**Six-axis robot arm for press loading**

**Who needs it, and why**
- Small stamping shops load presses by hand, and want an arm that they can move from press to press.
- We will sell a six-axis arm with its controller built in, a plate to stand on and a two-finger gripper. There is no room for a separate cabinet.

**Targets**
- Reach: 920 mm from the upright axis to the wrist centre.
- Payload: 6 kg at the tool face, gripper included, centred up to 100 mm in front of it.
- Workpieces in the gripper: up to 2 kg, 70 to 85 mm wide.
- Top speed: at least 100°/s in the three main joints and 240°/s in the wrist.
- Turn about the foot: at least ±150°.
- Repeatability: ±0.2 mm.
- Mass: at most 45 kg without plate and gripper, so that two people can lift it.
- Standing area: at most 450 × 450 mm, plugs included, loose cables excluded.

**Must fit**
- Foot: four M8 screws on a 200 mm square.
- Tools: four M5 on a 40 mm circle, and two 5 mm dowels on one line, 19 and 20 mm either side of the centre. Hoses must pass through the middle.
- Supply: 230 V single phase, 1,200 W continuous; 6 bar air from the cell's own valves.

**Surroundings and safety**
- Indoors, up to 40 °C, with oily dust. No filters to clean.
- ISO 10218-1. Two independent stop channels. The arm must not drop when power fails.

**Business**
- 1,500 a year.
- Factory cost: €7,500 complete.
- We build small robots. New tooling may cost €400,000 in all, and one fitter with hand tools assembles each arm.
- A motor must be replaceable without taking the joints apart.

---

**1. Lengths and the worst load**

The shoulder axis (J2) lies 100 mm in front of the upright axis (J1). With 420 mm of upper arm and 400 mm of forearm, that makes 920 mm. The tool face follows 80 mm further on.

The arm is hardest to hold when stretched level. The load is then 1.0 m from J2: 6 × 9.81 × 1.0 = 59 N m. I budget 10 kg for the upper arm, 4 each for elbow and forearm, and 2 for the wrist. They add 9.81 × (10 × 0.21 + 4 × 0.42 + 4 × 0.65 + 2 × 0.84) = 79 N m. J2 must therefore hold 138 N m.

**2. An upper arm on one side only**

A fork would hold the elbow from both sides and twist less. But each extra kilogram halfway along the arm costs J2 about 2 N m, and decision 4 shows that it has only 2 to spare. I use a single aluminium tray at the side, because each joint's crossed roller bearing takes the tilting load. Its stiffness is still to be tested. The tray's open side also gives access to motors and belts. Two ribs, 7 mm thick, stand 20 mm above its rim and lead from each hub to the box round the motors.

**3. Hollow joints, with motors beside them**

- **Reducer.** A planetary gearbox with 3 arc minutes of play would let the tool move 0.9 mm at 1 m, far over ±0.2 mm. I use hollow strain wave units.
- **Motor.** A motor on the joint's axis would close the hollow bore and stick out of the arm by up to its 118 mm. Each motor stands off its joint's axis and drives through a toothed belt, 20:36 for J1 to J3 and 20:48 for J4 to J6.

**4. Torque, joint by joint**

| Joint | Needed to hold | Rated / peak | Top speed |
|---|---|---|---|
| J1 | no weight | 110 / 204 N m | 166°/s |
| J2 | 138 N m | 140 / 229 N m | 122°/s |
| J3 | 51 N m | 64 / 107 N m | 110°/s |
| J4 | 11 N m | 13 / 23 N m | 269°/s |
| J5 | 11 N m | 13 / 23 N m | 297°/s |
| J6 | only the load's offset | 13 / 23 N m | 293°/s |

J2 settles its own ratio. A 300 W motor gives 0.955 N m. At 100:1 and 64% efficiency that is 0.955 × 1.8 × 100 × 0.64 = 110 N m, too little. At 160:1 the reducer's own limit of 140 N m governs, and 122°/s needs 5,860 rpm of the motor's 6,000.

Twelve M4 screws on a 77 mm circle pass J2's peak into the upper arm: 229 / (12 × 0.0385) = 496 N each. At a friction of 0.15 that needs 3.3 kN of preload, and an M4 of class 8.8 gives about 4.

**5. J6 is driven through J5**

A 105 mm motor behind the tool face would block the hoses. J6's motor therefore sits in the forearm. Its belt turns a shaft inside J5's hollow input, and a pair of mitre gears takes the drive round the corner. Their play is divided by J6's reducer. The price is that J6 turns when J5 does, so the controller must correct it.

**6. End stops and brakes**

J1 needs at least 300° of travel. Two 78 mm buffers and an 8 mm pin in one ring at 63.5 mm radius would use up 148° and leave only ±106°. So the buffers sit in the base with a steel dog between them, and only the dog's nose runs in the shoulder's long groove. That gives ±170°. J2 and J3 have hardened pins between buffers.

J2's buffers are 40 mm long. At 30 mm they would take 52 J against an estimated 51 J, which is too close. At 40 mm they take 70 J against 58 J, since the arm sinks further while they give. J2's travel ends at −156° and 61° to leave room for that. J3 folds too close to the box round the motors for longer buffers. Its 33 mm ones take 22 J, and a blow at 141°/s would bring all of that. The controller therefore limits J3 to 110°/s, which brings 18 J.

Every motor has a spring-applied brake. The brakes and gate drivers share a supply rail with two relays in series, one for each stop channel. Either channel removes the torque and closes the brakes.

**7. Controller in the base, amplifiers on the motors**

With all amplifiers in the base, six motors with nine wires each would send 54 wires through J1, whose sleeve is 24 mm wide inside. With an amplifier on each motor, 14 wires are enough.

Oily dust rules out a fan. The power supply and braking resistor sit on an aluminium angle, which presses a soft pad against the inside of the base. At 55 W the pad costs 55 × 0.0024 / (5 × 0.0046) = 6 K. I estimate 30 K from the supply's plate to the base.

**8. Gripper, hoses and floor plate**

The cell has air, so the gripper is a bought pneumatic one. Its fingers close from 88 to 68 mm. Its drive gives 140 N, which the two linked jaws share. A 2 kg part lifted at 1 g therefore needs a friction of 39 / (2 × 70) = 0.28, so the fingertips are serrated. Oily stampings may give only 0.15 and slip out. With twofold safety each jaw needs 2 × 39 / (2 × 0.15) = 260 N, so a stronger gripper of equal stroke must replace this one before release, with a spring that holds the part if the air fails; its extra mass comes off the 6 kg.

Two 4 mm hoses and a sensor lead run outside the arm on brackets and enter the hollow wrist from behind. They are quick to replace, but can snag, so their slack must be tried over every joint's travel.

The steel floor plate is 406 mm square and 25.4 mm thick. The M8 screws reach 17 mm into it. Four concrete screws anchor it, so at another press the arm needs a second plate, or this one must be moved too.

**Making it, at 1,500 a year**

- **Six links:** A356, gravity die cast. Sand cores form the hollow shapes in one piece. Pressure die casting cannot use such cores, so it would split the links and need costlier dies. Joint seats are bored afterwards.
- **Five covers:** ABS V0, injection moulded, 2.5 mm thick, with draft from the seam.
- **Motor plates, brackets, panels and other sheet parts:** laser-cut sheet, bent where needed, with no tooling of their own.
- **Driven pulleys, wrist shaft, tool flange, tool plate, gripper adapter:** turned, then milled or drilled. The tool sleeve and bearing spacer are only turned.
- **The rest:** floor plate plasma cut, heat angle sawn from an extrusion, fingers and stop dog milled, cable sleeves, buffers and lamp lens moulded, circuit boards placed and soldered.
- **Bought:** motors, reducers, belts, mitre gears, power supply, gripper, connectors.

**Assembly and service**

1. Build the six motor units on the bench, each with plate, pulley and amplifier.
2. Bolt J1's reducer into the base and the shoulder onto it. At J1 to J5, the reducer screws enter from the pulley's side.
3. Fit J1's motor, J2's reducer and the wires through both joints. Close the shoulder cover, then add the upper arm.
4. Add elbow, forearm and the finished wrist, with their motors and belts.
5. As each motor goes in, pull its plate with a spring balance to tension the belt, then tighten the screws.
6. Thread the other wires through J3 and J4 and fasten them on both sides of each.
7. Slide in the controller on its rear panel, close the covers, and calibrate.
8. On site, bolt down the arm and add gripper and hoses.

Each motor comes out through a cover opening. For J1's, the upper arm is first swung forward past 45°. For J5's, J6's belt comes off first.

**Check against the brief**

- Reach: met, 920 mm.
- Payload: to be tested. J2 needs 138 of 140 N m, too close on budgeted masses: the links must be weighed, and lightened if they are over. 6 kg moves with gentle acceleration.
- Workpieces: width met, 68 to 88 mm; grip on 2 kg missed with oily parts, and to be tested with the stronger gripper.
- Speed: met, 110°/s and 269°/s at the slowest joints. Above 3,000 motor rpm the continuous torque falls, so full load and full speed do not go together.
- Turn: met, ±170°.
- Repeatability: to be tested. The one-sided arm is the soft spot: I estimate 1.4 mm at the tool for 100 N sideways.
- Mass: met on the budget, 40 kg; 74 kg with plate and gripper.
- Standing area: met, 417 × 406 mm with plugs.
- Foot, tool face and air: met, with M8 on a 200 mm square, M5 on a 40 mm circle, dowels at 19 and 20 mm, a 17 mm bore and a 6 bar gripper.
- Supply: met, 960 W continuous output, which draws under 1,200 W at any efficiency above 80%. For up to 5 s it can deliver twice that.
- Heat at 40 °C: to be tested, once the base's own rise over the air is worked out. No filters: met. Oily dust: missed, since the covers have no seals. Before release every cover, the rear panel and its openings must be sealed, without drawing the heat angle off its pad, and then tested.
- ISO 10218-1 and stopping: to be tested. J2's buffer takes 70 J against an estimated 58 J, and J3's 22 J against 18. Buffers are renewed after a blow at speed. The two stop channels are in the wiring, but their performance level must be worked out.
- No drop when power fails: not shown. J2's brake must hold 138 / (1.8 × 160) = 0.48 N m at the motor; its maker must confirm that.
- Motor replacement: met, but the arm must be propped first, since the joint's brake comes out with the motor.
- One fitter with hand tools: not shown. Stop pins, dowels, the tool sleeve and one bearing of the wrist shaft are pressed in, so they need a hand press or must come fitted. Clinched nuts, studs and standoffs must come fitted in their sheets.
- Cost and tooling: not costed; both need quotes before release. Cored castings, untooled sheet parts, and only three motor and three reducer sizes serve them.

The model doesn't have the changes needed before release yet: it still has the 140 N gripper, and it lacks the seals.

design.py (build123d, millimetres) builds the pieces and their assembly, and ends with product, the parts list, where each made piece names the folder of its shop programs. Its other words: bodies: what moves as one, the first standing still; joins: how the copies of a body hold; joints: a tree, each at 0 in the pose drawn; stops: copies that meet at the end of a range; couples: gears, screws, belts and cables; order: each copy with the way it comes from, and how far; show: about six seconds of the product at work; stands: false if it is held, hung or bolted down; mounted: what a wall, door or bench holds; yearly: how many are made in a year; spec: the ratings, loads, sizes and flows of such a product; drives: what moves each axis; tools: tool points with their payload; harnesses: wires and cables with their ends, holds and runs, cut to length. Part 1 of 5:

FILE: design.py
"""Six-axis arm for 6 kg and 920 mm, with its controller in the base, on a floor plate and with a two-finger gripper."""
import math
from collections import defaultdict, namedtuple
from functools import cache

from build123d import *


# ---------------------------------------------------------------- axes
# Each link is drawn in the zero pose about its own joint: upper arm upright on the +y side, forearm toward -x.
J2_X, J2_Z = -100, 412
UPPER_ARM_L, FOREARM_L, WRIST_L = 420, 400, 80
POSE = {"J1": 0, "J2": 52.5, "J3": -50.5, "J4": 0, "J5": -2, "J6": 0}
RANGES = {"J1": (-170, 170), "J2": (-156, 61), "J3": (-51, 190), "J4": (-200, 200), "J5": (-125, 125), "J6": (-360, 360)}
SPEEDS = {"J1": 166, "J2": 122, "J3": 110, "J4": 269, "J5": 297, "J6": 293}

# ---------------------------------------------------------------- common sizes
PITCH = {2.5: 0.45, 3: 0.5, 4: 0.7, 5: 0.8, 8: 1.25, 12: 1.75, 20: 1}
CLEAR = {2.5: 2.9, 3: 3.4, 4: 4.5, 5: 5.5, 8: 9, 12: 13.5}
CAP_HEADS = {3: (5.5, 2.5), 4: (7, 3), 5: (8.5, 4), 8: (13, 6)}  # ISO 4762: head and key
PAN_HEADS = {2.5: (5, 2.1), 3: (5.6, 2.4), 4: (8, 3.1)}  # ISO 7045: head and height
WASHERS = {3: (3.2, 12, 2), 4: (4.3, 9, 0.8), 8: (8.4, 16, 1.6)}  # for M3 a shaft end washer, which bridges the bore of the wrist shaft's pulley; else ISO 7089
NUT_M4 = (4, 7, 3.2)  # ISO 4032
CLINCH_NUTS = {3: (4.2, 6.3, 1.5), 4: (5.4, 7.9, 2)}  # shank, body and height
WALL, COVER_WALL = 6, 2.5
DRAFT = 1.5
LEAD_IN = 0.5
PILOT_PLAY = 0.03
BULKHEAD = 12  # wall that carries a reducer's outer ring
COVER_SEAT, COVER_NOTCH = 3, 9.2  # plastic under a cover screw, and the recess round its head
COVER_FILLET, COVER_END_FILLET = COVER_WALL / 2, 1.5  # inside a cover: round its bosses, and along a flat wall
THIN_SHEET, SHEET, THICK_SHEET = 1.52, 1.9, 3.04
ACCESSORY_PITCH, ACCESSORY_DEPTH = 20, 7  # pairs of M4 threads for the user's brackets
UP, DOWN = (Align.CENTER, Align.CENTER, Align.MIN), (Align.CENTER, Align.CENTER, Align.MAX)

Holes = namedtuple("Holes", "plane points d depth kind")  # kind: drill, flat, sink, ream, tap, or tap through
Bore = namedtuple("Bore", "plane steps")  # steps: diameter, depth below the plane, and whether it is a fit


def circle(pcd, count, start=0):
    return [polar(pcd / 2, start + 360 * k / count) for k in range(count)]


def polar(radius, angle):
    return radius * math.cos(math.radians(angle)), radius * math.sin(math.radians(angle))


def plane(origin, x_dir, z_dir):
    return Plane(origin=origin, x_dir=x_dir, z_dir=z_dir)


X, Y, Z = Vector(1, 0, 0), Vector(0, 1, 0), Vector(0, 0, 1)
ACCESSORY_PAIR = [(-ACCESSORY_PITCH / 2, 0), (ACCESSORY_PITCH / 2, 0)]

# ---------------------------------------------------------------- reducers, belts and motors
# Hat-type hollow strain wave units. z = 0 is the hub's face, the pulley lies above it, and the outer ring seats at -seat.
Reducer = namedtuple("Reducer", "od ring_pcd ring_screws ring_t seat pilot pilot_h hub hub_pcd hub_pilot shaft shaft_pcd shaft_end bore screw wall ring_bolt hub_bolt")
SIZE_25 = Reducer(110, 102, 12, 20, 36, 68, 5, 90, 77, 60, 42, 35.5, 16, 29, 4, 10, 30, 16)
SIZE_20 = Reducer(90, 84, 12, 17, 32, 54, 5, 75, 62, 50, 34, 27.5, 16, 21, 3, 10, 25, 16)
SIZE_17 = Reducer(80, 74, 8, 10, 21, 60, 4, 62, 52, 40, 32, 26.5, 11, 17, 3, 7, 16, 12)
HUB_SCREWS, HUB_START, HUB_PILOT_H = 12, 24, 2
SHAFT_SCREWS, SHAFT_SPIGOT, PULLEY_WEB = 4, 1.5, 4
RUNNING_GAP = 0.4
SLEEVE_GAP, SLEEVE_WALL, SLEEVE_HEAD_L, SLEEVE_PLAY, SLEEVE_DRAFT = 0.5, 1.3, 3, 0.15, 0.55
SLEEVE_FLANGE_T, SLEEVE_FLANGE_ROOM, SLEEVE_FLANGE_LAP = 1.3, 1.5, 3
O_RING_BORE, O_RING_CORD = 64, 1.5
# End stops
# A pin runs in an arc groove between two buffers of polyester elastomer, 72 Shore D. J1's groove has no room for them, so its pin is the nose
# of a dog that slides between buffers in the base. Squeezed by a third, the elastomer takes 9.5 J a cm3 at 46 MPa, and only then fills its groove,
# so no lip has to confine it. The grooves of J2 and J3 are open toward the reducer. A buffer is renewed after a blow at speed.
#   stretched, with 6 kg at top speed    links + rotor + weight    buffer    stroke    force
#   J1                                   53 + 8 + 0 = 61 J         71 J      23 deg    4.5 kN
#   J2                                   22 + 8 + 28 = 58 J        70 J      12 deg    8.9 kN
#   J3                                   4 + 2 + 12 = 18 J         22 J      12 deg    3.4 kN
Stop = namedtuple("Stop", "radius d length")
Groove = namedtuple("Groove", "radius width depth")
Buffer = namedtuple("Buffer", "radius width height length")
STOP_PINS, DOG_NOSE = {"J2": Stop(62.5, 10, 50), "J3": Stop(49.5, 6, 40)}, Stop(63.5, 8, 11)
GROOVES = {"J1": Groove(DOG_NOSE.radius, 11, 13), "J2": Groove(61, 14.5, 20), "J3": Groove(48.5, 9, 12.5)}
NOSE_GROOVE = Groove(DOG_NOSE.radius, 9, 10)
BUFFERS = {"J1": Buffer(DOG_NOSE.radius, 8.5, 11.5, 78), "J2": Buffer(STOP_PINS["J2"].radius, 11, 17.5, 40), "J3": Buffer(STOP_PINS["J3"].radius, 6.5, 11.5, 33)}
SPRING_PIN_D, SPRING_PIN_L, SPRING_PIN_IN, SPRING_PIN_GRIP = 3, 16, 5, 0.08  # one keeps each buffer at its end of the groove
DOG_L, DOG_PROUD, DOG_PLAY, OVERTRAVEL = 24, 1.7, 0.2, 1
NOTCH_W, NOTCH_IN, NOTCH_L = 3.175, 2, 5  # zero marks: a gauge blade drops into the notches of both links
STOP_HOLE_UNDER = 0.02  # P7, which leaves the m6 pin 0.03 tight
TIE_BRACKET_R, TIE_TONGUE_R, TIE_TONGUE_L, TIE_AT, TIE_BRACKET_W = 22, 5.5, 32, 24, 14
TIE_FOOT, TIE_SCREW_SPREAD = (14, 24), 15
LONG_TONGUE_R, LONG_TONGUE_L, LONG_TIE_AT = 33, 133, 125  # J4's bus is tied at the far ends of elbow and forearm
BRACKET_ANGLES = {"J2": 0, "J3": 180, "J4": 270}
CORD_D, RING_TAG_T, SOCKET_RIM, LOCK_WASHER = 7, 0.8, 2, (4.3, 8, 0.5)
CLIPS = {"Lower clip": 6, "Upper clip": 4, "Cord clip": CORD_D}

# HTD belts: pitch, width, pitch line above the land, back, tooth, groove, teeth of both pulleys, height above the hub.
Belt = namedtuple("Belt", "pitch width land back tooth_h tooth_d groove_h groove_d small large level")
BELT_5M = Belt(5, 9, 0.57, 1.1, 2.06, 3.05, 2.2, 3.4, 20, 36, 22)
BELT_3M = Belt(3, 6, 0.38, 0.8, 1.15, 1.75, 1.28, 2.1, 20, 48, 16)
BELT_LENGTHS = {"J1": 265, "J2": 500, "J3": 475, "J4": 195, "J5": 411, "J6": 501}
PULLEY_MARGIN = 0.65
J5_BELT_LEVEL, J6_BELT_LEVEL = 15, 24.5  # J6's belt passes over the flange of J5's motor pulley

# Servo motors. z = 0 is the flange's face and the shaft points up; the amplifier stands on the +x side, and its bus plugs point along bus_way.
# key: its width, and its depth in the shaft, as servo motors of these frames have them. The pulley stands on the shaft's shoulder, which puts the belt's middle at belt_at.
Motor = namedtuple("Motor", "side corner stator brake length encoder_d pilot pcd screws shaft shaft_l key hub belt_at board_w board_l board_z board_holes bus_way bus_x pegs lead_at")
MOTOR_60 = Motor(60, 6, 68, 94, 118, 44, 50, 70, 4, 11, 26, (4, 2.5), 22, 18, 56, 62, -63, [(-24, 0), (24, 0)], 1, 13.5, (-6.85, 6.85), (22, -112))
MOTOR_40 = Motor(40, 3, 66, 86, 105, 30, 30, 46, 2, 8, 25, (3, 1.8), 18, 20, 40, 52, -60, [(-16.5, 0), (16.5, 0)], -1, 8.5, (0,), (20, -11))
COLLAR_H, COLLAR_STEP, MOTOR_KEY_L, MOTOR_KEY_AT, KEY_PLAY = 3, 2, 18, 13, 0.2
SET_SCREWS = {0: 4, 90: 6}  # angle and length: one on the key, one on the shaft
MOTOR_PILOT_H, BOARD_POST, BOARD_T = 2.5, 5, 1.6
PEG_D, PEG_IN = 3, 4.6  # holes that locate a Micro-Fit header, behind the board's edge
TENSION_TRAVEL, HOOK_HOLE = 4, 4  # a spring balance in the hole pulls the plate while its screws are tightened


def centres(belt, joint):
    """Distance between the pulleys for that joint's belt."""
    free = BELT_LENGTHS[joint] - belt.pitch * (belt.small + belt.large) / 2
    step = belt.pitch * (belt.large - belt.small) / math.tau
    return (free + math.sqrt(free ** 2 - 8 * step ** 2)) / 4


# Mitre gears and the shaft that brings J6's drive through J5
MITRE_MODULE, MITRE_TEETH, MITRE_FACE, MITRE_BACKLASH = 2, 26, 7, 0.2
MITRE_FRONT, MITRE_SEAT, MITRE_BACK = 23, 28, 32.5  # from the wrist centre
GEAR_SHIM = 0.38  # or 0.3 or 0.46, as the contact pattern asks
TOOL_BORE = 21
WRIST_BEARING, BEARING_RACE = (10, 19, 5), 12.9  # ball bearing 6800
BEARING_FITS = (-0.012, 0.01)  # the gear's bearing is pressed in; the pulley's slides, on a wave spring
BEARING_RELIEF_D = 20  # bore of the pulley over the sliding ring, which it leaves free
WAVE_SPRING, WAVES, WAVE_ROOM, WAVE_SQUEEZE = (16.4, 18.6, 0.25), 4, 1, 0.4
WRIST_SHAFT_END_D, WRIST_SHAFT_FLANGE_T, WRIST_SHAFT_COLLAR = 8, 4, 12.5
KEY_W, KEY_L, KEY_DEPTH = 2, 10, 1.2  # DIN 6885

# ---------------------------------------------------------------- floor plate and base
PLATE_SIDE, PLATE_T, PLATE_CORNER, PLATE_X, PLATE_CHAMFER = 406, 25.4, 22, 51, 0.5
ANCHORS = [(PLATE_X + x, y) for x in (-165, 165) for y in (-165, 165)]
JACK_HOLES = [(PLATE_X + x, y) for x in (-140, 140) for y in (-165, 165)]
FOOT_BOLTS = [(x, y) for x in (-80, 120) for y in (-100, 100)]
FOOT_FRONT, FOOT_HALF, FOOT_T, FOOT_RELIEF, FOOT_HOLE = -103, 117, 17, 3, 10
FOOT_PADS = [(x, y) for x in (-73, 135) for y in (-94, 91)]
FOOT_REAR, FOOT_CORNER = 175, 10
FRONT_SEAT, REAR_SEAT_W = (-91, -54, 90), 20  # the bolts' seats run out to the foot's edge: x of both sides and y of the inner end, and width
DATUM_X, DATUM_Y, DATUM_L, DATUM_SLOPE = -110, 120, 98, 0.6
BASE_R, BASE_REAR, BASE_H, BASE_DRAFT = 93, 173, 222, 0.6
BASE_WALL, PANEL_CHAMFER = 12, 0.5
NECK_R, NECK_TOP = 75, 260
HATCH_D, HATCH_COVER_D, HATCH_PCD, HATCH_Z = 155, 194, 182, 6
PANEL_SCREWS = [(0, 214), (0, 9)] + [(s * y, z) for s in (-1, 1) for y, z in ((80, 210), (85, 149), (85, 79), (85, 9))]
PANEL = plane((BASE_REAR, 0, 0), Y, X)
CARRIER_Y, CARRIER_GROOVE = 10, 5
EARTH_SEAT = plane((120, -45, BASE_WALL), X, Z)
FRAME_EARTH, FRAME_EARTH_D = (157, -108), 13
SIDE_EARTH = plane((FRAME_EARTH[0], -DATUM_Y, 9), X, -Y)
BASE_PADS = [plane((50, side * (BASE_R + 0.6), 55), Z, Y * side) for side in (-1, 1)]
HEAT_LAND_HALF, HEAT_LAND_TOP = 22, 110  # a land inside the front, milled with the hatch's bore, takes the controller's heat: degrees each way, and z

# ---------------------------------------------------------------- shoulder
# Level sections: z, front, rear, width to +y, width to -y, x of the widest line, and how full the corners are (+y front and rear, -y front and rear).
SHOULDER_ROWS = [
    (256, -75, 75, 74, 75, 0, 2, 2, 2, 2), (270, -76, 75, 75, 75, 0, 2, 2, 2, 2), (290, -85, 75, 77, 75, -2, 2.3, 2, 2.2, 2),
    (315, -105, 71, 83, 77, -7, 3.2, 1.9, 2.7, 2.1), (340, -129, 62, 91, 81, -15, 4.8, 1.8, 3.1, 2.1), (362, -153, 51, 98, 86, -28, 6.5, 1.8, 3.4, 2.1),
    (385, -170, 36, 104, 90, -47, 8, 1.8, 3.6, 2.1), (412, -175, 14, 106, 92, -76, 8, 1.9, 3.6, 2.2), (440, -170, -13, 106, 88, -92, 8, 2.2, 3.6, 2.4),
    (465, -153, -43, 106, 79, -98, 8, 3, 3.8, 2.9), (479, -134, -66, 106, 70, -100, 8, 4, 4, 3.5), (485, -117, -83, 106, 62, -100, 8, 5, 4, 4),
    (487, -103, -97, 106, 56, -100, 8, 5, 4, 4)]
SHOULDER_FOOT, SHOULDER_SIDE = 262, 75.5
SHOULDER_WALL = 7
SHOULDER_SLANT = 30
SHOULDER_SEAM = Plane(Pos(-87, 0, 435) * Rot(0, SHOULDER_SLANT, 0))
SHOULDER_SCREWS = [(-62, 60, 180), (-55, -54, 200), (52, -78, 280), (64, 67, 90), (157, 0, 0)]  # on the seam: x, y, and the way that the recess opens
J1_HUB = plane((0, 0, 284), X.rotate(Axis.Z, 180 / HUB_SCREWS - HUB_START), Z)
J1_MOTOR_ANGLE = 192
J1_MOTOR = plane((*polar(centres(BELT_5M, "J1"), J1_MOTOR_ANGLE), J1_HUB.origin.Z + BELT_5M.level + MOTOR_60.belt_at), (*polar(1, J1_MOTOR_ANGLE + 90), 0), -Z)
J1_SLOTS = [(43, -36), (-43, -36), (-41, 11)]
J1_STOP_R, J2_STOP_R, J3_STOP_R = (buffer.radius for buffer in BUFFERS.values())

# ---------------------------------------------------------------- upper arm
ARM_ROOT_R, ARM_TIP_R, ARM_TIP_RISE = 75, 58, 8.5
ARM_BEND_R, ARM_REAR_BEND, ARM_FRONT_BEND = 120, (-8, 245), (-132, 243)
ARM_ROOT_Y, ARM_TIP_Y, ARM_WEB_Y, ARM_RIM_Y = 77, 68, 89, 115
ARM_COVER_H, ARM_COVER_ROUND = 31.3, 42
ARM_SEAM = plane((0, ARM_RIM_Y, 0), Z, Y)  # x runs along the arm, y to its rear
ARM_SCREWS = [(-20, -64), (123, -33), (246, -4.2), (340, -27), (444, -47), (-47, 47), (105, 83), (255, 103), (358, 74), (456, 41)]
ARM_RECESSES = [(*screw, way) for screw, way in zip(ARM_SCREWS, (253, 286, 270, 254, 288, 135, 99, 85, 73, 56))]  # each opens toward the rim
# The middle pair of screws locates the long cover; the others stand in slots, which take up the scatter of its shrinkage
ARM_SLOTTED, COVER_SLOT_L = [screw for k, screw in enumerate(ARM_SCREWS) if k % 5 != 2], 5.7
BULGE_LOW, BULGE_MID, BULGE_HIGH = (40, 176, 58), (52, 250, 55.5), (50, 258, 55.4)  # x, z, radius
BULGE_ROOT_LOW, BULGE_ROOT_HIGH = (33, 138, 60), (42, 293, 55)
BULGE_END_Y, BULGE_SLOPE, BULGE_ROUND, BULGE_FLARE = -50, 7.5, 27, 34
J2_HUB, J3_HUB = plane((0, 92, 0), Z, Y), plane((0, 92, UPPER_ARM_L), Z, Y)
ARM_HUB_FLOORS = (144, 100)  # J2's also closes the stop groove
ARM_MOTOR_LEAN, J2_MOTOR_X, J3_MOTOR_X = 8, 34, 45.5
ARM_MOTOR_Y = J2_HUB.origin.Y + BELT_5M.level - MOTOR_60.belt_at
ARM_MOTOR_SIDE = X.rotate(Axis.Y, ARM_MOTOR_LEAN)
J2_MOTOR = plane((J2_MOTOR_X, ARM_MOTOR_Y, math.sqrt(centres(BELT_5M, "J2") ** 2 - J2_MOTOR_X ** 2)), ARM_MOTOR_SIDE, Y)
J3_MOTOR = plane((J3_MOTOR_X, ARM_MOTOR_Y, UPPER_ARM_L - math.sqrt(centres(BELT_5M, "J3") ** 2 - J3_MOTOR_X ** 2)), ARM_MOTOR_SIDE, Y)
J2_SLOTS = [(-39, -3), (-39, 17), (18, 43)]
J3_SLOTS = [(x, -y) for x, y in J2_SLOTS]
# Ribs under the cover: how far inside the outline, thickness, top, and the z at which each leaves the rim's height beside the motors
ARM_RIB_IN, ARM_RIB_T, ARM_RIB_Y, ARM_RIB_ENDS = 18, 7, 135, (150, 302)
ARM_RIB_TIES = [(18, 23), (68, 73), (124, ARM_RIB_ENDS[0]), (ARM_RIB_ENDS[1], 328), (378, 383)]  # webs from rib to rim
PLUG_WAY = (15, -8)  # room for J2's bus plug under the rib's end: radius, and height from the motor's face
ARM_FLANGE_T, ARM_FLANGE_SPAN = 11, (124, 328)  # the rim is thicker beside the motors
ARM_CLIP_SEAT, ARM_CLIP_POSTS = ARM_SEAM.offset(12), [(95, 19), (335, 25)]
ARM_PADS = [(-76, 20), (-60, 404), (78, -12), (66, 434)]  # x and z of the faces for hose brackets
ARM_PAD_Y, ARM_PAD_CHAMFER = 108, 3
LENS_W, LENS_H, LENS_WALL, LENS_EAR = 48, 8, 2, 3
LAMP_SEAT = plane((0, 105, 468), X, Y)

# ---------------------------------------------------------------- elbow
# Upright sections that fan out: x and y of both ends, half the height, place of the ridge between the ends, and how full each side is.
ELBOW_ROWS = [(-100, -58, -100, 60, 60, 0.49, 2, 2), (-86, -66, -42, 60, 60, 0.52, 2, 2), (-71, -74, 20, 60, 60, 0.55, 2, 2), (-53, -83, 89, 60, 60, 0.58, 2.05, 2)]
ELBOW_COVER_ROWS = [
    (-61, -80, 81, 63, 60, 0.58, 2.05, 2), (-28, -90, 86, 57, 59.5, 0.54, 2.1, 2), (0, -96, 88, 53, 59, 0.5, 2.2, 2), (25, -100, 90, 49, 58.5, 0.455, 2.2, 2),
    (43, -101.4, 92, 44, 57.5, 0.425, 2.2, 2), (55, -97, 94, 37, 54, 0.42, 2.2, 2), (62, -87, 95, 26, 47, 0.42, 2.2, 2)]
ELBOW_FRONT, ELBOW_SIDE, ELBOW_BARREL_R = -95.5, 66.5, 58
ELBOW_SEAM = plane((24, 0, 0), (1, 1, 0), (1, -1, 0))
ELBOW_SCREWS = [(-72, 42, 110), (-72, -42, 250), (68, 0, 0)]
ELBOW_RECESSES = [(*ELBOW_SCREWS[0][:2], 90, 180), (*ELBOW_SCREWS[1][:2], 180, 270), ELBOW_SCREWS[2]]
ELBOW_BLEND = 5
ELBOW_PAD = plane((-77, -71.8, 0), Z, -Y.rotate(Axis.Z, -28))
J4_HUB = plane((ELBOW_FRONT, 0, 0), Y, X)
J4_MOTOR = plane((ELBOW_FRONT + BELT_3M.level + MOTOR_40.belt_at, -centres(BELT_3M, "J4"), 0), Z, -X)
J4_SLOTS = [(38, 28), (-38, 28)]

# ---------------------------------------------------------------- forearm
# Cross sections: x, y of both sides, half the height, y of the ridge, and how full each side is.
FOREARM_ROWS = [
    (-93, -60, 60, 60, 0, 2, 2), (-115, -60, 62, 60, 0, 2.15, 2.2), (-140, -61, 71, 60, 0, 2.6, 2.8), (-165, -63, 83, 60, 0, 3.2, 3.8), (-190, -64, 92, 60, 0, 3.7, 5),
    (-215, -65, 95, 60, 0, 4, 6), (-250, -65, 95, 59, 4, 4, 6), (-263, -61, 95, 59, 8, 4, 6), (-270, -50, 95, 59, 14, 4.2, 6), (-290, 0, 95, 58, 37, 5, 5.5),
    (-306, 39, 95, 58, 56, 6, 4.8), (-317, 53, 95, 57, 65, 6.5, 4.3), (-332, 57, 95, 57, 68, 7, 4), (-365, 57, 95, 56.5, 68, 7, 4)]
NOSE_R = 56
NOSE_RIB_R, NOSE_RIB_T, NOSE_RIB_Y, NOSE_RIB_END, NOSE_SHELF_Y = 39, 8, 88, -272, (61, 67)  # under the belt cover
FOREARM_REAR, FOREARM_COLLAR, FOREARM_BARREL_R = -97, 3, 46
BELT_SEAM, MOTOR_SEAM = plane((0, 70, 0), X, Y), plane((0, -35, 0), X, -Y)
BELT_COVER_END = -146
BELT_COVER_SCREWS = [(x, s * y, s * way) for s in (-1, 1) for x, y, way in ((-183, 49, 80), (-298, 51, 90), (-413, 47.5, 105))]
MOTOR_COVER_SCREWS = [(x, s * y, s * way) for s in (-1, 1) for x, y, way in ((-109, 43, 90), (-181, 51, 90), (-257, 49, 110))]
FOREARM_PAD = plane((0, 0, 60.5), X, Z)
FOREARM_PAD_HOLES = [(-150, -10), (-150, 10), (-120, 0)]
J5_HUB_Y = 58
J5_HUB = plane((-FOREARM_L, J5_HUB_Y, 0), X, Y)
J5_MOTOR, J6_MOTOR = (plane((centres(BELT_3M, joint) - FOREARM_L, J5_HUB_Y + level - MOTOR_40.belt_at, 0), Z, Y) for joint, level in (("J5", J5_BELT_LEVEL), ("J6", J6_BELT_LEVEL)))
WRIST_SLOTS = [(43, 0), (-43, 0)]

# ---------------------------------------------------------------- wrist and tool flange
DISC_R, DISC_FACE_Y, DISC_RIM_Y, DISC_ROUND = 55, 15, 55.5, 13
BARREL_R, BARREL_REAR_R, BARREL_FRONT, BARREL_REAR = 45, 38, -72, -10
WRIST_BLEND = 4
GEAR_ROOM_D, GEAR_ROOM_WALL = 57, 3.5
WRIST_HUB = plane((0, J5_HUB_Y, 0), X, Y)
WRIST_PAD = plane((0, DISC_FACE_Y, 0), X, -Y)
WRIST_PAD_HOLES = [(x, z) for x in (5, 15) for z in (-34, 34)]
WRIST_BACK = plane((BARREL_REAR, 0, 0), Y, X)
SEAL = (20, 26, 4)  # shaft seal
SEAL_RING_D, SEAL_RING_PCD = 48, 38
SEAL_BOSS_D, SEAL_BOSS_L = 7, 9  # they keep the seal ring's threads out of the grease
GREASE_PORTS, GREASE_PLUG_L = [(15.5, -24.5), (15.5, 24.5)], 5  # inlet and vent, M5, which break into the gear room beside the teeth
FLANGE_D, FLANGE_T, FLANGE_HUB_T = 90, 7, 9
J6_HUB = plane((FLANGE_HUB_T - WRIST_L, 0, 0), -Y, -X)
TOOL_THREADS, TOOL_DOWELS = circle(40, 4, 45), [(-19, 0), (20, 0)]

# ---------------------------------------------------------------- gripper
ADAPTER_D, TOOL_PLATE_T, ADAPTER_T, ADAPTER_NECK_D, ADAPTER_L, ADAPTER_BORE = 88, 14, 28, 62, 46, 28
ADAPTER_SCREWS, ADAPTER_SPIGOT = circle(75, 4, 45), (60, 2)
GRIPPER_D, GRIPPER_L, GUIDE = 56, 52, (98, 30, 26)
GUIDE_SEAM, GUIDE_SCREWS = 65, [(-7, 0), (7, 0)]
GRIPPER_SCREWS = circle(46, 2, 90)
JAW, JAW_X, JAW_STROKE = (24, 20, 6), 30, 10
PINION_R, PINION_AXLE_D = 4, 4
FINGER_H, FINGER_T, FINGER_L, FINGER_OUT = 20, 10, 82, 30
FINGER_TIP, SERRATION_PITCH, SERRATION_DEPTH = (6, 8), 2, 0.8  # three grooves across each tip

# ---------------------------------------------------------------- rear panel and controller; places on the panel are y and z
PANEL_HALF, PANEL_LOW, PANEL_HIGH = 90, 4, 219
PENDANT_AT, STOP_AT, OUTPUTS_AT, INPUTS_AT, INLET_AT = (-60, 150), (-28, 173), (-26, 129), (-26, 93), (-49, 50)
BOARD_PORTS = [((-5.5, 118), 15.5, 18), ((-4, 142), 13, 14), ((-2.5, 163), 10, 16.5)]  # Ethernet, USB-B and USB-A
RESET_AT, CORD_CLIP_AT = (-2.5, 179), (-60, 111)
STATUS_LAMPS = [(49, 91.5 + 12.7 * k) for k in range(4)] + [(36, 91.5 + 12.7 * k) for k in range(2)]
STATUS_BOARD, STATUS_AT, STATUS_HOLES = (40, 64), (52, 112), [(14, -26), (-14, 26)]
SLOT_AT, SLOT, SLOT_COVER, SLOT_SCREWS = (-6, 55), (18, 46), (26, 66), [(0, -29), (0, 29)]
INLET_COVER, INLET_COVER_SCREWS = (54, 40, 35), [(9, 27.5), (-20, -27.5)]
CARRIER_STUDS, EARTH_STUD = [(26, 30), (26, 190)], (-62, 88)
CARRIER_FRONT, CARRIER_LOW, CARRIER_HIGH, CARRIER_FLANGE = -45, 17, 214, 22
CARRIER_STEP, CARRIER_TIE = (10, 178), (-30, 192)  # x and z: the corner that is cut out for the arm's bus, and where the bus crosses it
STANDOFF_L, STANDOFF_D = 10, 4.2
CONTROL_BOARD, CONTROL_AT = (160, 135), (91, 130)  # size, and x and z of its middle
CONTROL_HOLES = [(x, y) for x in (-74, 62) for y in (-62, 62)] + [(58, 4)]
ETHERNET_PEGS = [(72, BOARD_PORTS[0][0][1] - CONTROL_AT[1] + y) for y in (-5.7, 5.7)]
POWER_BOARD, POWER_AT, POWER_BUS_Y = (150, 90), (77, 166), -26
POWER_HOLES = [(x, y) for x in (-56, 56) for y in (-40, 40)]
SUPPLY, SUPPLY_AT = (165, 100, 44), (51, 67)
BRIDGE_WEB, BRIDGE_NOSE = (200, 12.5), (63, 20)  # length and thickness of each
GAP_PAD, GAP_PAD_FITTED = (50, 92, 3), 2.4  # 0.3 of error in the drawer's length leaves it squeezed by 10 to 30%
RESISTOR, RESISTOR_AT, RESISTOR_HOLES = (45, 70, 13), (-14, 63), [(-15, -40), (15, 40)]  # on the bridge's nose: y and z
SUPPLY_HOLES = [(x, y) for x in (-65, 65) for y in (-40, -10)] + [(-65, 40), (65, 40)]
GROMMETS, GROMMET_HOLE = [(149, 37), (-24, 133)], 20


# ================================================================ shaping tools
def eased(rows, count=28):
    """Rows at even steps, on curves that pass through the given ones and never overshoot them."""
    steps = [max(abs(v - u) for u, v in zip(a, b)) for a, b in zip(rows, rows[1:])]
    rates = [[(v - u) / h for u, v in zip(a, b)] for a, b, h in zip(rows, rows[1:], steps)]
    slopes = [rates[0], *([2 * p * q / (p + q) if p * q > 0 else 0 for p, q in zip(a, b)] for a, b in zip(rates, rates[1:])), rates[-1]]
    out = []
    for i in range(count):
        s, k = i * sum(steps) / (count - 1), 0
        while k < len(steps) - 1 and s > steps[k]:
            s, k = s - steps[k], k + 1
        t, h = s / steps[k], steps[k]
        out.append([(1 + 2 * t) * (1 - t) ** 2 * a + t * (1 - t) ** 2 * h * p + t * t * (3 - 2 * t) * b + t * t * (t - 1) * h * q
                    for a, b, p, q in zip(rows[k], rows[k + 1], slopes[k], slopes[k + 1])])
    return out


def quarter(end, ridge, height, fullness):
    """Control points of a quarter section, from the parting up to the ridge. Fullness 2 is an ellipse, 8 nearly square."""
    t = (2 ** (-1 / fullness) - 0.707) / 0.23
    handle, corner = 0.39 + 0.61 * t, 0.792 + 0.208 * t
    lean = min(math.tan(math.radians(DRAFT)) * abs(height) / (end - ridge).length, 0.3) * min(abs(t) * 4, 1)
    return [ridge + (end - ridge) * u * (1 - lean * v) + Z * height * v for u, v in ((1, 0), (1, handle), (corner, corner), (handle, 1), (0, 1))]


def sculpted(rows, at=Plane.XY, count=28):
    """A smooth body through sections that stand on the plane. A row: both ends, depth, height, place of the ridge, fullness below and above."""
    wires = []
    for ax, ay, bx, by, low, high, share, a_low, b_low, a_high, b_high in eased(rows, count):
        a, b = Vector(ax, ay), Vector(bx, by)
        ridge = a + (b - a) * share
        arcs = quarter(a, ridge, high, a_high), quarter(b, ridge, high, b_high)[::-1], quarter(b, ridge, -low, b_low), quarter(a, ridge, -low, a_low)[::-1]
        wires.append(Wire([Edge.make_bezier(*map(at.from_local_coords, points)) for points in arcs]))
    return Solid.make_loft(wires)


def inset(rows, wall):
    """The rows of the room inside a sculpted body."""
    out = []
    for k, row in enumerate(rows):
        before, after = rows[max(k - 1, 0)], rows[min(k + 1, len(rows) - 1)]
        ways = [Vector(*after[i:i + 2]) - Vector(*before[i:i + 2]) for i in (0, 2)]
        side = math.copysign(1, (ways[0] + ways[1]).cross(Vector(*row[2:4]) - Vector(*row[:2])).Z)
        a = Vector(*row[:2]) + Z.cross(ways[0].normalized()) * side * wall
        b = Vector(*row[2:4]) - Z.cross(ways[1].normalized()) * side * wall
        out.append((a.X, a.Y, b.X, b.Y, row[4] - wall, row[5] - wall, *row[6:]))
    return out


def chain(circles, at):
    """A closed outline of arcs and tangents, anticlockwise round circles (x, y, radius); a negative radius is a hollow bend."""
    normals = [math.atan2(q[1] - p[1], q[0] - p[0]) - math.acos((p[2] - q[2]) / math.dist(p[:2], q[:2])) for p, q in zip(circles, circles[1:] + circles[:1])]
    point = lambda c, angle: at.from_local_coords((c[0] + c[2] * math.cos(angle), c[1] + c[2] * math.sin(angle)))
    edges = []
    for k, c in enumerate(circles):
        start, end = normals[k - 1], normals[k]
        turn = (end - start) % math.copysign(math.tau, c[2])
        edges.append(Edge.make_three_point_arc(point(c, start), point(c, start + turn / 2), point(c, end)))
        edges.append(Edge.make_line(point(c, end), point(circles[(k + 1) % len(circles)], end)))
    return Wire(edges)


def disc(d, low, high, at=Plane.XY, points=((0, 0),), mode=Mode.ADD):
    """Cylinders between two levels of a plane."""
    with Locations(at.offset(low)), Locations(*points):
        Cylinder(d / 2, high - low, align=UP, mode=mode)


def block(xs, ys, zs, mode=Mode.ADD):
    with Locations((min(xs), min(ys), min(zs))):
        Box(abs(xs[1] - xs[0]), abs(ys[1] - ys[0]), abs(zs[1] - zs[0]), align=Align.MIN, mode=mode)


def trim(at, side=UP):
    """Cuts away all that lies on one side of a plane."""
    with Locations(at):
        Box(2000, 2000, 1000, align=side, mode=Mode.SUBTRACT)


def turned(profile, at=Plane.XY, mode=Mode.ADD):
    """A profile of radii and heights, revolved about the plane's normal."""
    outline = Wire.make_polygon([at.from_local_coords((r, 0, z)) for r, z in profile])
    revolve(Face(outline), Axis(at.origin, at.z_dir), mode=mode)


def bore(*bores):
    """Stepped bores; each fit has a lead-in."""
    for at, steps in bores:
        profile, top = [(0, 0)], 0
        for d, depth, fit in steps:
            profile += [(d / 2 + LEAD_IN, -top), (d / 2, -top - LEAD_IN)] if fit else [(d / 2, -top)]
            profile.append((d / 2, -depth))
            top = depth
        turned(profile + [(0, -top)], at, Mode.SUBTRACT)


def drill(*groups):
    """Holes below their plane. A blind thread's core hole goes four pitches deeper, a reamed hole's a millimetre."""
    tools = []
    for at, points, d, depth, kind in groups:
        profile = [(d / 2, 0), (d / 2, -depth)]
        if kind == "tap":
            profile += [((d - PITCH[d]) / 2, -depth), ((d - PITCH[d]) / 2, -depth - 4 * PITCH[d])]
        if kind == "ream":
            profile += [(d / 2 - 0.1, -depth), (d / 2 - 0.1, -depth - 1), (0.3, -depth - 1 - 0.17 * d)]
        if kind == "sink":
            profile = [(d, 0), (d / 2, -d / 2), (d / 2, -depth)]
        outline = Wire.make_polygon([(r, 0, z) for r, z in [(0, 0), *profile, (0, profile[-1][1])]])
        tool = Solid.revolve(Face(outline), 360, Axis.Z)
        tools += [tool.moved(at.location * Pos(*point[:2]) * Rot(0, 0, 20)) for point in points]
    add(tools, mode=Mode.SUBTRACT)


def lugs(at, points, depth, width=13, reach=14, stock=0):
    """Takes bosses out of a room. Each runs toward the wall that carries it."""
    with BuildSketch(at.offset(stock)) as outline:
        for x, y, way in points:
            with Locations(Pos(x, y) * Rot(0, 0, way) * Pos(reach / 2, 0)):
                SlotCenterToCenter(reach, width)
    extrude(outline.sketch, amount=depth + stock, dir=-at.z_dir, mode=Mode.SUBTRACT)


# ================================================================ features that the joints share
def ring_bore(unit, hub, mouth, sleeve=True):
    """Seat of a reducer's outer ring, from a face that lies mouth above it: recess, pilot, the sleeve's seat and the cable way."""
    steps = [(unit.od + 1, mouth, False), (unit.pilot, mouth + unit.pilot_h + (SLEEVE_FLANGE_ROOM if sleeve else 0.5), True)]
    if sleeve:
        steps += [(unit.bore + 3, steps[1][1] + SLEEVE_HEAD_L, True), (unit.bore - 2, mouth + BULKHEAD + 1, False)]
    return Bore(hub.offset(mouth - unit.seat), steps)


def ring_points(unit):
    return circle(unit.ring_pcd, unit.ring_screws, 180 / unit.ring_screws)


def hub_points(unit):
    return circle(unit.hub_pcd, HUB_SCREWS, HUB_START)


def ring_threads(unit, hub, kind="tap through"):
    return Holes(hub.offset(-unit.seat), ring_points(unit), unit.screw, BULKHEAD + 1 if kind == "tap through" else 7, kind)


def hub_holes(unit, hub):
    return Holes(hub.offset(unit.wall), hub_points(unit), CLEAR[unit.screw], unit.wall, "drill")


def hub_face(unit, hub):
    """The flat under the hub's screws."""
    return Bore(hub.offset(unit.wall + 1), [(unit.hub_pcd + 2 * unit.screw + 1, 1, False)])


def bracket_points(angle=0):
    return [polar(TIE_BRACKET_R, angle + side * TIE_SCREW_SPREAD) for side in (-1, 1)]


def bracket_holes(unit, hub, angle):
    floor = unit.pilot_h + SLEEVE_FLANGE_ROOM
    return Holes(hub.offset(-unit.seat - floor), bracket_points(angle), CLEAR[4], BULKHEAD - floor, "sink")


def stop_hole(joint, face, angle):
    pin = STOP_PINS[joint]
    return Holes(face, [polar(pin.radius, angle)], pin.d - STOP_HOLE_UNDER, pin.length - GROOVES[joint].depth, "ream")


Arc = namedtuple("Arc", "radius start sweep width")


def arc_about(radius, middle, length, width, sweep=0):
    """An arc of that length and so many degrees more, between the centres of its round ends."""
    sweep += math.degrees(length / radius)
    return Arc(radius, middle - sweep / 2, sweep, width)


def stop_arc(joint, angle):
    """The groove in one link's face, for a pin that stands at that angle in the zero pose."""
    low, high = RANGES[joint]
    pin, groove = (STOP_PINS[joint], GROOVES[joint]) if joint in STOP_PINS else (DOG_NOSE, NOSE_GROOVE)
    filled = pin.length if pin is DOG_NOSE else pin.d + 2 * BUFFERS[joint].length
    return arc_about(pin.radius, angle + (low + high) / 2, filled - groove.width, groove.width, high - low + 2 * OVERTRAVEL)._replace(radius=groove.radius)


def buffer_holes(joint, face, groove):
    ends = [polar(BUFFERS[joint].radius, groove.start + k * groove.sweep) for k in (0, 1)]
    return Holes(face.offset(-GROOVES[joint].depth), ends, SPRING_PIN_D, SPRING_PIN_IN, "flat")


def arc_bar(at, arc, height, mode=Mode.ADD):
    with BuildSketch(at) as bar:
        with BuildLine():
            way = CenterArc((0, 0), *arc[:3])
        SlotArc(way.edge(), arc.width)
    extrude(bar.sketch, amount=height, dir=at.z_dir, mode=mode)


def stop_groove(at, arc, depth):
    arc_bar(at.offset(-depth), arc, depth, Mode.SUBTRACT)


def rim_mark(face, way, radius):
    return plane(face.origin + way * radius, way, face.z_dir)


def zero_notches(*marks, length=NOTCH_L):
    for at in marks:
        with BuildSketch(at) as notch, Locations((5 - NOTCH_IN, 0)):
            SlotOverall(10, NOTCH_W)
        extrude(notch.sketch, amount=length, dir=-at.z_dir, mode=Mode.SUBTRACT)


def accessory_pad(at):
    with BuildSketch(at) as pad:
        SlotCenterToCenter(ACCESSORY_PITCH, 10)
    extrude(pad.sketch, amount=-4, taper=-10)


def cover_threads(seam, screws):
    return Holes(seam, [screw[:2] for screw in screws], 4, 8.5, "tap")


# ================================================================ base
HATCH = plane((0, 0, 0), X, -Z)
BASE_BORES = [ring_bore(SIZE_25, J1_HUB, NECK_TOP - J1_HUB.origin.Z + SIZE_25.seat), Bore(HATCH, [(HATCH_COVER_D + 3, HATCH_Z, False)])]
BOLT_RECESS = (100, 140, FOOT_T, 55)  # x and z of the flats beside the rear bolts
NECK = Plane.XY.offset(NECK_TOP)
DOG_ANGLE = 180
DOG_GROOVE = arc_about(J1_STOP_R, DOG_ANGLE, DOG_L + 2 * BUFFERS["J1"].length, GROOVES["J1"].width)
BASE_MARK = rim_mark(NECK, Y, NECK_R)
BASE_HOLES = [
    ring_threads(SIZE_25, J1_HUB), buffer_holes("J1", NECK, DOG_GROOVE),
    Holes(HATCH, [(FRAME_EARTH[0], -FRAME_EARTH[1])], 5, FOOT_T, "tap through"),
    Holes(HATCH.offset(-FOOT_RELIEF), [(EARTH_SEAT.origin.X, -EARTH_SEAT.origin.Y)], 4, BASE_WALL - FOOT_RELIEF, "tap through"),
    Holes(HATCH, FOOT_BOLTS, FOOT_HOLE, FOOT_T, "drill"), Holes(HATCH, [(-65, -105), (-65, 105)], 6, FOOT_T, "drill"),
    Holes(HATCH.offset(-HATCH_Z), circle(HATCH_PCD, 6), 4, 8, "tap"), Holes(PANEL, PANEL_SCREWS, 4, 9.5, "tap"),
    Holes(SIDE_EARTH, [(0, 0)], 4, 5, "tap"), *(Holes(pad, ACCESSORY_PAIR, 4, ACCESSORY_DEPTH, "tap") for pad in BASE_PADS)]


def base_plan(z, wall, rear):
    with BuildSketch(Plane.XY.offset(z)) as plan:
        with BuildLine():
            r = BASE_R - wall
            Polyline((0, -r), (rear, -r), (rear, r), (0, r))
            ThreePointArc((0, r), (-r, 0), (0, -r))
        make_face()
    return plan.sketch


def base_outside(stock=0):
    with BuildPart() as base:
        extrude(base_plan(FOOT_T, 0, BASE_REAR + 30), amount=BASE_H - FOOT_T, taper=BASE_DRAFT)
        chamfer(base.edges().group_by(Axis.Z)[-1], 7)
        fillet([e for e in base.edges() if e.bounding_box().size.Z < 0.01 and e.center().Z > FOOT_T + 1], 8)
        with BuildSketch(Plane.XY.offset(FOOT_RELIEF)):  # foot
            with Locations((FOOT_FRONT, -DATUM_Y)):
                RectangleRounded(BASE_REAR - FOOT_FRONT + 60, DATUM_Y + FOOT_HALF, FOOT_CORNER, align=Align.MIN)
        extrude(amount=FOOT_T - FOOT_RELIEF, taper=2)
        with Locations((0, 0, BASE_H)):  # neck
            Cone(NECK_R + 0.8, NECK_R, NECK_TOP + 2 - BASE_H, align=UP)
        fillet(base.edges().filter_by(GeomType.CIRCLE).filter_by(lambda e: abs(e.radius - NECK_R - 0.8) < 0.01), 6)
        fillet(base.faces().filter_by(Plane.XY).filter_by_position(Axis.Z, FOOT_T - 0.1, FOOT_T + 0.1)[0].inner_wires()[0].edges(), 7)
        trim(Plane.YZ.offset(FOOT_REAR))
        corners = base.edges().group_by(Axis.X)[-1].sort_by(Axis.Y)
        fillet([corners[0], corners[-1]], FOOT_CORNER)
        with BuildSketch(Plane.XY.offset(FOOT_RELIEF)), Locations(Pos(DATUM_X, 0) * Rot(0, 0, 90), Pos(0, DATUM_Y)):  # datum edges
            Polygon(*((side * (DATUM_L / 2 + stock / 6 - DATUM_SLOPE * y), y) for side in (1, -1) for y in (-10, stock)[::side]), align=None)
        extrude(amount=FOOT_T - FOOT_RELIEF - 1, taper=2 * bool(stock))
        with BuildSketch(Plane.XY.offset(FOOT_RELIEF)):  # four pads
            with Locations(*FOOT_PADS[:2]):
                RectangleRounded(58, 50, 9)
            Rectangle(HATCH_COVER_D + 8, HATCH_COVER_D + 8, rotation=45, mode=Mode.SUBTRACT)
            with Locations(*FOOT_PADS[2:]):
                RectangleRounded(78, 50, 9)
        extrude(amount=-FOOT_RELIEF - stock, taper=5)
        with BuildSketch(Plane.XY.offset(FOOT_T - 1)):  # seats of the bolts and of the earth tag
            front, rear, inner = FRONT_SEAT
            for side in (-1, 1):
                with Locations(((front + rear) / 2, side * (inner + 20))):
                    RectangleRounded(rear - front, 40, 6)
                with Locations((FOOT_BOLTS[2][0], side * (BASE_R + 18.5))):
                    SlotOverall(40, REAR_SEAT_W, rotation=90)
            with Locations((FRAME_EARTH[0], FRAME_EARTH[1] - 10)):
                SlotCenterToCenter(20, FRAME_EARTH_D, rotation=90)
        extrude(amount=1, mode=Mode.SUBTRACT)
        for pad in BASE_PADS:
            accessory_pad(pad)
        trim(PANEL.offset(stock))
        rim = base.faces().filter_by(Plane.YZ).sort_by(Axis.X)[-1].edges().filter_by_position(Axis.Z, FOOT_T - 0.1, BASE_H + 1)
        chamfer(rim, PANEL_CHAMFER + stock)  # cast in, so that facing leaves no square edge
        trim(Plane.XY.offset(NECK_TOP + stock))
    return base.part


def base_room(stock=0):
    roof = BASE_H - WALL
    with BuildPart() as room:
        extrude(base_plan(BASE_WALL, BASE_WALL, BASE_REAR + 30), amount=roof - BASE_WALL, taper=BASE_DRAFT)
        fillet(room.edges().group_by(Axis.Z)[-1], 8)
        fillet(room.edges().group_by(Axis.Z)[0], 3)
        turned([(0, roof - 1), (NECK_R - 7, roof - 1), (NECK_R - 7, 230), (NECK_R - 13, 236), (0, 236)])  # under the reducer's deck
        half = polar(HATCH_D / 2, HEAT_LAND_HALF)[1]
        block((-BASE_R, 0), (-half, half), (0, HEAT_LAND_TOP), Mode.SUBTRACT)
        disc(HATCH_D - 2 * stock, -5, HEAT_LAND_TOP + 1)
        lugs(PANEL, [(y, z, 90 if z > 200 else 270 if z < 20 else 0 if y > 0 else 180) for y, z in PANEL_SCREWS], 16, width=12, stock=4)
        for side in (-1, 1):  # ribs of the carrier's groove
            y = CARRIER_Y + THICK_SHEET / 2 + side * CARRIER_GROOVE / 2
            block((NECK_R, BASE_REAR - 18), (y, y + side * 5), (roof - 7, roof + 1), Mode.SUBTRACT)
    return room.part


def bolt_recess(side):
    """Room for a rear bolt's washer and key."""
    front, rear, low, high = BOLT_RECESS
    with BuildPart() as recess:
        block((front, rear), (side * (BASE_R - 2), side * (DATUM_Y + 20)), (low, high))
        fillet(recess.edges().filter_by(Axis.Z), 6)
    return recess.part

def make_base():
    with BuildPart() as base:
        add(base_outside())
        add(base_room(), mode=Mode.SUBTRACT)
        add([bolt_recess(side) for side in (-1, 1)], mode=Mode.SUBTRACT)
        bore(*BASE_BORES)
        stop_groove(NECK, DOG_GROOVE, GROOVES["J1"].depth)
        zero_notches(BASE_MARK)
        drill(*BASE_HOLES)
    return base.part


# ================================================================ shoulder
J2_IN_SHOULDER = Plane(Pos(J2_X, 0, J2_Z) * J2_HUB.location)
SHOULDER_SOLE = plane((0, 0, SHOULDER_FOOT), X, -Z)
SHOULDER_CHEEK = plane((J2_X, SHOULDER_SIDE, J2_Z), Z, Y)
J2_STOP_ANGLE = 150
J1_RECESS = J1_HUB.origin.Z - SHOULDER_FOOT
SHOULDER_BORES = [
    Bore(SHOULDER_SOLE, [(SIZE_25.od + 3, J1_RECESS, False), (SIZE_25.hub_pilot, J1_RECESS + SIZE_25.wall + 2, True)]), hub_face(SIZE_25, J1_HUB),
    ring_bore(SIZE_25, J2_IN_SHOULDER, SHOULDER_SIDE - J2_HUB.origin.Y + SIZE_25.seat)]
J1_POSTS = Holes(Plane(J1_MOTOR.location * Pos(0, 0, THICK_SHEET) * Rot(0, 180, 0)), [(-x, y) for x, y in J1_SLOTS], 4, 9.5, "tap")
J2_STOP = stop_hole("J2", SHOULDER_CHEEK, J2_STOP_ANGLE)._replace(depth=SHOULDER_BORES[2].steps[-1][1])  # through the bulkhead
SHOULDER_HOLES = [
    hub_holes(SIZE_25, J1_HUB), J1_POSTS, ring_threads(SIZE_25, J2_IN_SHOULDER), bracket_holes(SIZE_25, J2_IN_SHOULDER, BRACKET_ANGLES["J2"]),
    J2_STOP, cover_threads(SHOULDER_SEAM, SHOULDER_SCREWS)]
J1_GROOVE = stop_arc("J1", DOG_ANGLE)
SHOULDER_MARKS = [rim_mark(SHOULDER_SOLE, Y, NECK_R), rim_mark(SHOULDER_CHEEK, -X, ARM_ROOT_R - 1)]


@cache
def shoulder_form(wall=0):
    rows = [(front, z, rear, z, left, right, (ridge - front) / (rear - front), *full) for z, front, rear, left, right, ridge, *full in SHOULDER_ROWS]
    return sculpted(inset(rows, wall), Plane.XZ)


def shoulder_outside(stock=0):
    with BuildPart() as shoulder:
        add(shoulder_form())
        for face in (SHOULDER_SEAM, SHOULDER_CHEEK.offset(stock), SHOULDER_SOLE.offset(stock)):
            trim(face)
        disc(SIZE_25.od + 3, -SIZE_25.seat - BULKHEAD, -SIZE_25.seat, J2_IN_SHOULDER)  # the J2 bulkhead rises under the cover
        disc(SIZE_25.od, -SIZE_25.seat - 1, stock - SIZE_25.seat, J2_IN_SHOULDER)
    return shoulder.part


def shoulder_room(stock=0):
    with BuildPart() as room:
        add(shoulder_form(SHOULDER_WALL))
        trim(J1_HUB.offset(SIZE_25.wall + 1), DOWN)
        trim(SHOULDER_CHEEK.offset(-SHOULDER_WALL))
        disc(2 * ARM_ROOT_R + 2, -SIZE_25.seat - BULKHEAD, 0, J2_IN_SHOULDER, mode=Mode.SUBTRACT)
        disc(13, -35, stock, J1_POSTS.plane, J1_POSTS.points, Mode.SUBTRACT)
        disc(96, -7, 2, SHOULDER_SEAM, [(110, 0)])  # blunts the rear wall where it runs out into the seam
        lugs(SHOULDER_SEAM, SHOULDER_SCREWS[1:3] + SHOULDER_SCREWS[4:], 15, stock=4)
    return room.part


def make_shoulder():
    with BuildPart() as shoulder:
        add(shoulder_outside())
        add(shoulder_room(), mode=Mode.SUBTRACT)
        bore(*SHOULDER_BORES)
        stop_groove(SHOULDER_SOLE, J1_GROOVE, NOSE_GROOVE.depth)
        zero_notches(*SHOULDER_MARKS)
        drill(*SHOULDER_HOLES)
    return shoulder.part


# ================================================================ upper arm
ARM_ROOT, ARM_TIP = plane((0, ARM_ROOT_Y, 0), Z, -Y), plane((0, ARM_TIP_Y, UPPER_ARM_L), Z, -Y)
ARM_JOINTS = [(SIZE_25, J2_HUB, ARM_ROOT), (SIZE_20, J3_HUB, ARM_TIP)]
ARM_BORES = [hub_face(unit, hub) for unit, hub, _ in ARM_JOINTS] + [
    Bore(face, [(unit.od + 1, (hub.origin - face.origin).Y, False), (unit.hub_pilot, (hub.origin - face.origin).Y + unit.wall + 2, True)]) for unit, hub, face in ARM_JOINTS]
ARM_POSTS = [Holes(J2_MOTOR, J2_SLOTS, 4, 9.5, "tap"), Holes(J3_MOTOR, J3_SLOTS, 4, 9.5, "tap"), Holes(LAMP_SEAT, [(0, 0)], 4, 8.5, "tap")]
ARM_CLIP_THREADS = cover_threads(ARM_CLIP_SEAT, ARM_CLIP_POSTS)
ARM_PAD_FACES = [plane((x, ARM_PAD_Y, z), Z, X * math.copysign(1, x)) for x, z in ARM_PADS]
ARM_HOLES = [
    hub_holes(SIZE_25, J2_HUB), hub_holes(SIZE_20, J3_HUB), *ARM_POSTS, cover_threads(ARM_SEAM, ARM_SCREWS), ARM_CLIP_THREADS,
    *(Holes(face, ACCESSORY_PAIR, 4, ACCESSORY_DEPTH + 0.5, "tap") for face in ARM_PAD_FACES)]
J2_GROOVE, J3_GROOVE = stop_arc("J2", -J2_STOP_ANGLE), stop_arc("J3", 180 - sum(RANGES["J3"]))
ARM_BUFFER_HOLES = [buffer_holes("J2", ARM_ROOT, J2_GROOVE), buffer_holes("J3", ARM_TIP, J3_GROOVE)]
J3_MARK_WAY = Z.rotate(Axis.Y, 70)  # between the ends of the groove
ARM_MARKS = [rim_mark(ARM_ROOT, -X, ARM_ROOT_R - 1), rim_mark(ARM_TIP, J3_MARK_WAY, ARM_TIP_R - 1)]


def arm_outline(y, wall=0, rise=ARM_TIP_RISE):
    circles = [(0, 0, ARM_ROOT_R), (*ARM_REAR_BEND, ARM_BEND_R), (0, UPPER_ARM_L + rise, ARM_TIP_R), (*ARM_FRONT_BEND, -ARM_BEND_R)]
    return chain([(x, z, r - wall) for x, z, r in circles], Plane.XZ.offset(-y))


def tray(wall, top):
    """The flat part of the arm. It narrows away from the rim, and its tip rises toward the lamp."""
    share = lambda y: (y - ARM_WEB_Y) / (ARM_RIM_Y - ARM_WEB_Y)
    return Solid.make_loft([arm_outline(y, wall - 0.7 * share(y), ARM_TIP_RISE * share(y)) for y in (ARM_WEB_Y + wall, top)], ruled=True)


@cache
def bulge(wall=0):
    """The pod round the J2 and J3 motors: it flares into the web, and its rounded end slopes."""
    flare = [(ARM_WEB_Y + 1 + 1.4 * wall - BULGE_FLARE * (1 - math.sin(a) / math.sin(1.2)), (1 - math.cos(a)) / (1 - math.cos(1.2)) * BULGE_FLARE, 0, 0) for a in (1.2, 0.9, 0.6, 0.3, 0)]
    radius = BULGE_ROUND - wall
    end = [(BULGE_END_Y + BULGE_ROUND - radius * math.sin(a), 0, 1.3 * radius * (1 - math.cos(a)), BULGE_SLOPE) for a in (0, 0.3, 0.6, 0.9, 1.2, 1.45)]
    wires, middle = [], (BULGE_LOW[1] + BULGE_HIGH[1]) / 2
    for y, spread, shrink, slope in eased(flare + end):
        shrink += wall + (ARM_WEB_Y - y) * math.tan(math.radians(1))
        low, high = ([u + (v - u) * spread / BULGE_FLARE for u, v in zip(*pair)] for pair in ((BULGE_LOW, BULGE_ROOT_LOW), (BULGE_HIGH, BULGE_ROOT_HIGH)))
        circles = [low, BULGE_MID, high, (*ARM_FRONT_BEND, -ARM_BEND_R - 5)]
        wires.append(chain([(x, z - middle, r - shrink) for x, z, r in circles], Plane(Pos(0, y, middle) * Rot(90 - slope, 0, 0))))
    return Solid.make_loft(wires)


def ear_way():
    """Room for the ear of the J3 motor plate."""
    disc(25, 0, ARM_RIB_Y, J3_MOTOR, J3_SLOTS[2:], Mode.SUBTRACT)


@cache
def arm_ribs(stock=0):
    """Two deep ribs lead from each hub to the pod, which is a box. They take the side loads."""
    (lower, upper), foot, top = ARM_RIB_ENDS, ARM_WEB_Y - 14, ARM_RIB_Y + stock
    knee, beyond = ARM_RIM_Y - 2, ARM_RIB_Y + 6
    with BuildPart() as ribs:
        extrude(Face(arm_outline(foot, ARM_RIB_IN), [arm_outline(foot, ARM_RIB_IN + ARM_RIB_T)]), amount=top - foot, dir=Y)
        with BuildSketch(Plane.YZ):
            Polygon((foot, -ARM_ROOT_R), (beyond, -ARM_ROOT_R), (beyond, lower - 20), (knee, lower), (foot, lower), align=None)
            Polygon((foot, upper), (knee, upper), (beyond, upper + 20), (beyond, UPPER_ARM_L - 27), (foot, UPPER_ARM_L + 50), align=None)
        extrude(amount=ARM_BEND_R, both=True, mode=Mode.INTERSECT)
        disc(SIZE_20.hub_pcd + 9, 0, top, J3_HUB, mode=Mode.SUBTRACT)
        ear_way()
        disc(2 * PLUG_WAY[0], -MOTOR_60.stator, PLUG_WAY[1], J2_MOTOR, [(MOTOR_60.side / 2 + PLUG_WAY[0], MOTOR_60.bus_x)], Mode.SUBTRACT)
        disc(13, foot - ARM_CLIP_SEAT.origin.Y, stock, ARM_CLIP_SEAT, ARM_CLIP_POSTS)
    return ribs.part


def arm_rim_webs():
    foot = ARM_WEB_Y + 1
    band = lambda inside, top: extrude(Face(arm_outline(foot, 2), [arm_outline(foot, inside)]), amount=top - foot, dir=Y, mode=Mode.INTERSECT)
    with BuildPart() as ties:
        for span in ARM_RIB_TIES:
            block((-ARM_BEND_R, ARM_BEND_R), (0, 2 * ARM_RIM_Y), span)
        band(ARM_RIB_IN + 2, ARM_RIM_Y - 3)
        ear_way()
    with BuildPart() as flange:
        block((-ARM_BEND_R, ARM_BEND_R), (0, 2 * ARM_RIM_Y), ARM_FLANGE_SPAN)
        band(ARM_FLANGE_T, ARM_RIM_Y + 6)
    return [*ties.solids(), *flange.solids()]


def upper_arm_outside(stock=0):
    with BuildPart() as pads:
        for x, z in ARM_PADS:
            block((x - math.copysign(13, x), x + math.copysign(stock, x)), (ARM_PAD_Y - 6, ARM_RIM_Y + stock), (z - 16, z + 16))
        chamfer(pads.edges().filter_by(Axis.X).group_by(Axis.Y)[0], ARM_PAD_CHAMFER)
    with BuildPart() as arm:
        add(tray(0, ARM_RIM_Y + stock))
        for face, radius in ((ARM_ROOT, ARM_ROOT_R), (ARM_TIP, ARM_TIP_R)):  # joint bosses
            length = ARM_WEB_Y - face.origin.Y
            turned([(0, -length), (radius - 0.6, -length), (radius - 0.6 - 0.02 * (length + stock), stock), (0, stock)], face)
        add(bulge())
        add(arm_ribs(stock).split(ARM_SEAM.offset(-1)))
        add(pads.solids())
    return arm.part


def upper_arm_room(stock=0):
    with BuildPart() as room:
        add(tray(WALL, ARM_RIM_Y + 5))
        add(bulge(WALL - 1))
        for (unit, hub, _), floor in zip(ARM_JOINTS, ARM_HUB_FLOORS):
            disc(floor, 0, unit.wall + 1, hub, mode=Mode.SUBTRACT)
        add(arm_ribs(stock), mode=Mode.SUBTRACT)
        add(arm_rim_webs(), mode=Mode.SUBTRACT)
        for posts, ways in zip(ARM_POSTS, ((180, 180, 70), (180, 180, 290), (270,))):
            lugs(posts.plane, [(*point, way) for point, way in zip(posts.points, ways)], 18, reach=24)
        for posts in ARM_POSTS[:2]:
            disc(12, -5, stock, posts.plane, posts.points, Mode.SUBTRACT)
        for x, z in ARM_PADS:
            block((x - math.copysign(13, x), x), (ARM_WEB_Y, ARM_RIM_Y + 6), (z - 15, z + 15), Mode.SUBTRACT)
        disc(13, -25, 6, ARM_SEAM, ARM_SCREWS, Mode.SUBTRACT)
    return room.part


def make_upper_arm():
    top = UPPER_ARM_L + ARM_TIP_RISE + ARM_TIP_R
    with BuildPart() as arm:
        add(upper_arm_outside())
        add(upper_arm_room(), mode=Mode.SUBTRACT)
        bore(*ARM_BORES)
        stop_groove(ARM_ROOT, J2_GROOVE, GROOVES["J2"].depth)
        stop_groove(ARM_TIP, J3_GROOVE, GROOVES["J3"].depth)
        zero_notches(*ARM_MARKS)
        block((-LENS_W / 2, LENS_W / 2), (ARM_RIM_Y - LENS_H, ARM_RIM_Y), (top - 20, top + 5), Mode.SUBTRACT)  # notch for the lens
        drill(*ARM_HOLES, *ARM_BUFFER_HOLES)
    return arm.part


# ================================================================ elbow
J3_IN_ELBOW = J2_HUB
ELBOW_FACE, ELBOW_CHEEK = plane((ELBOW_FRONT, 0, 0), Y, -X), plane((0, ELBOW_SIDE, 0), Z, Y)
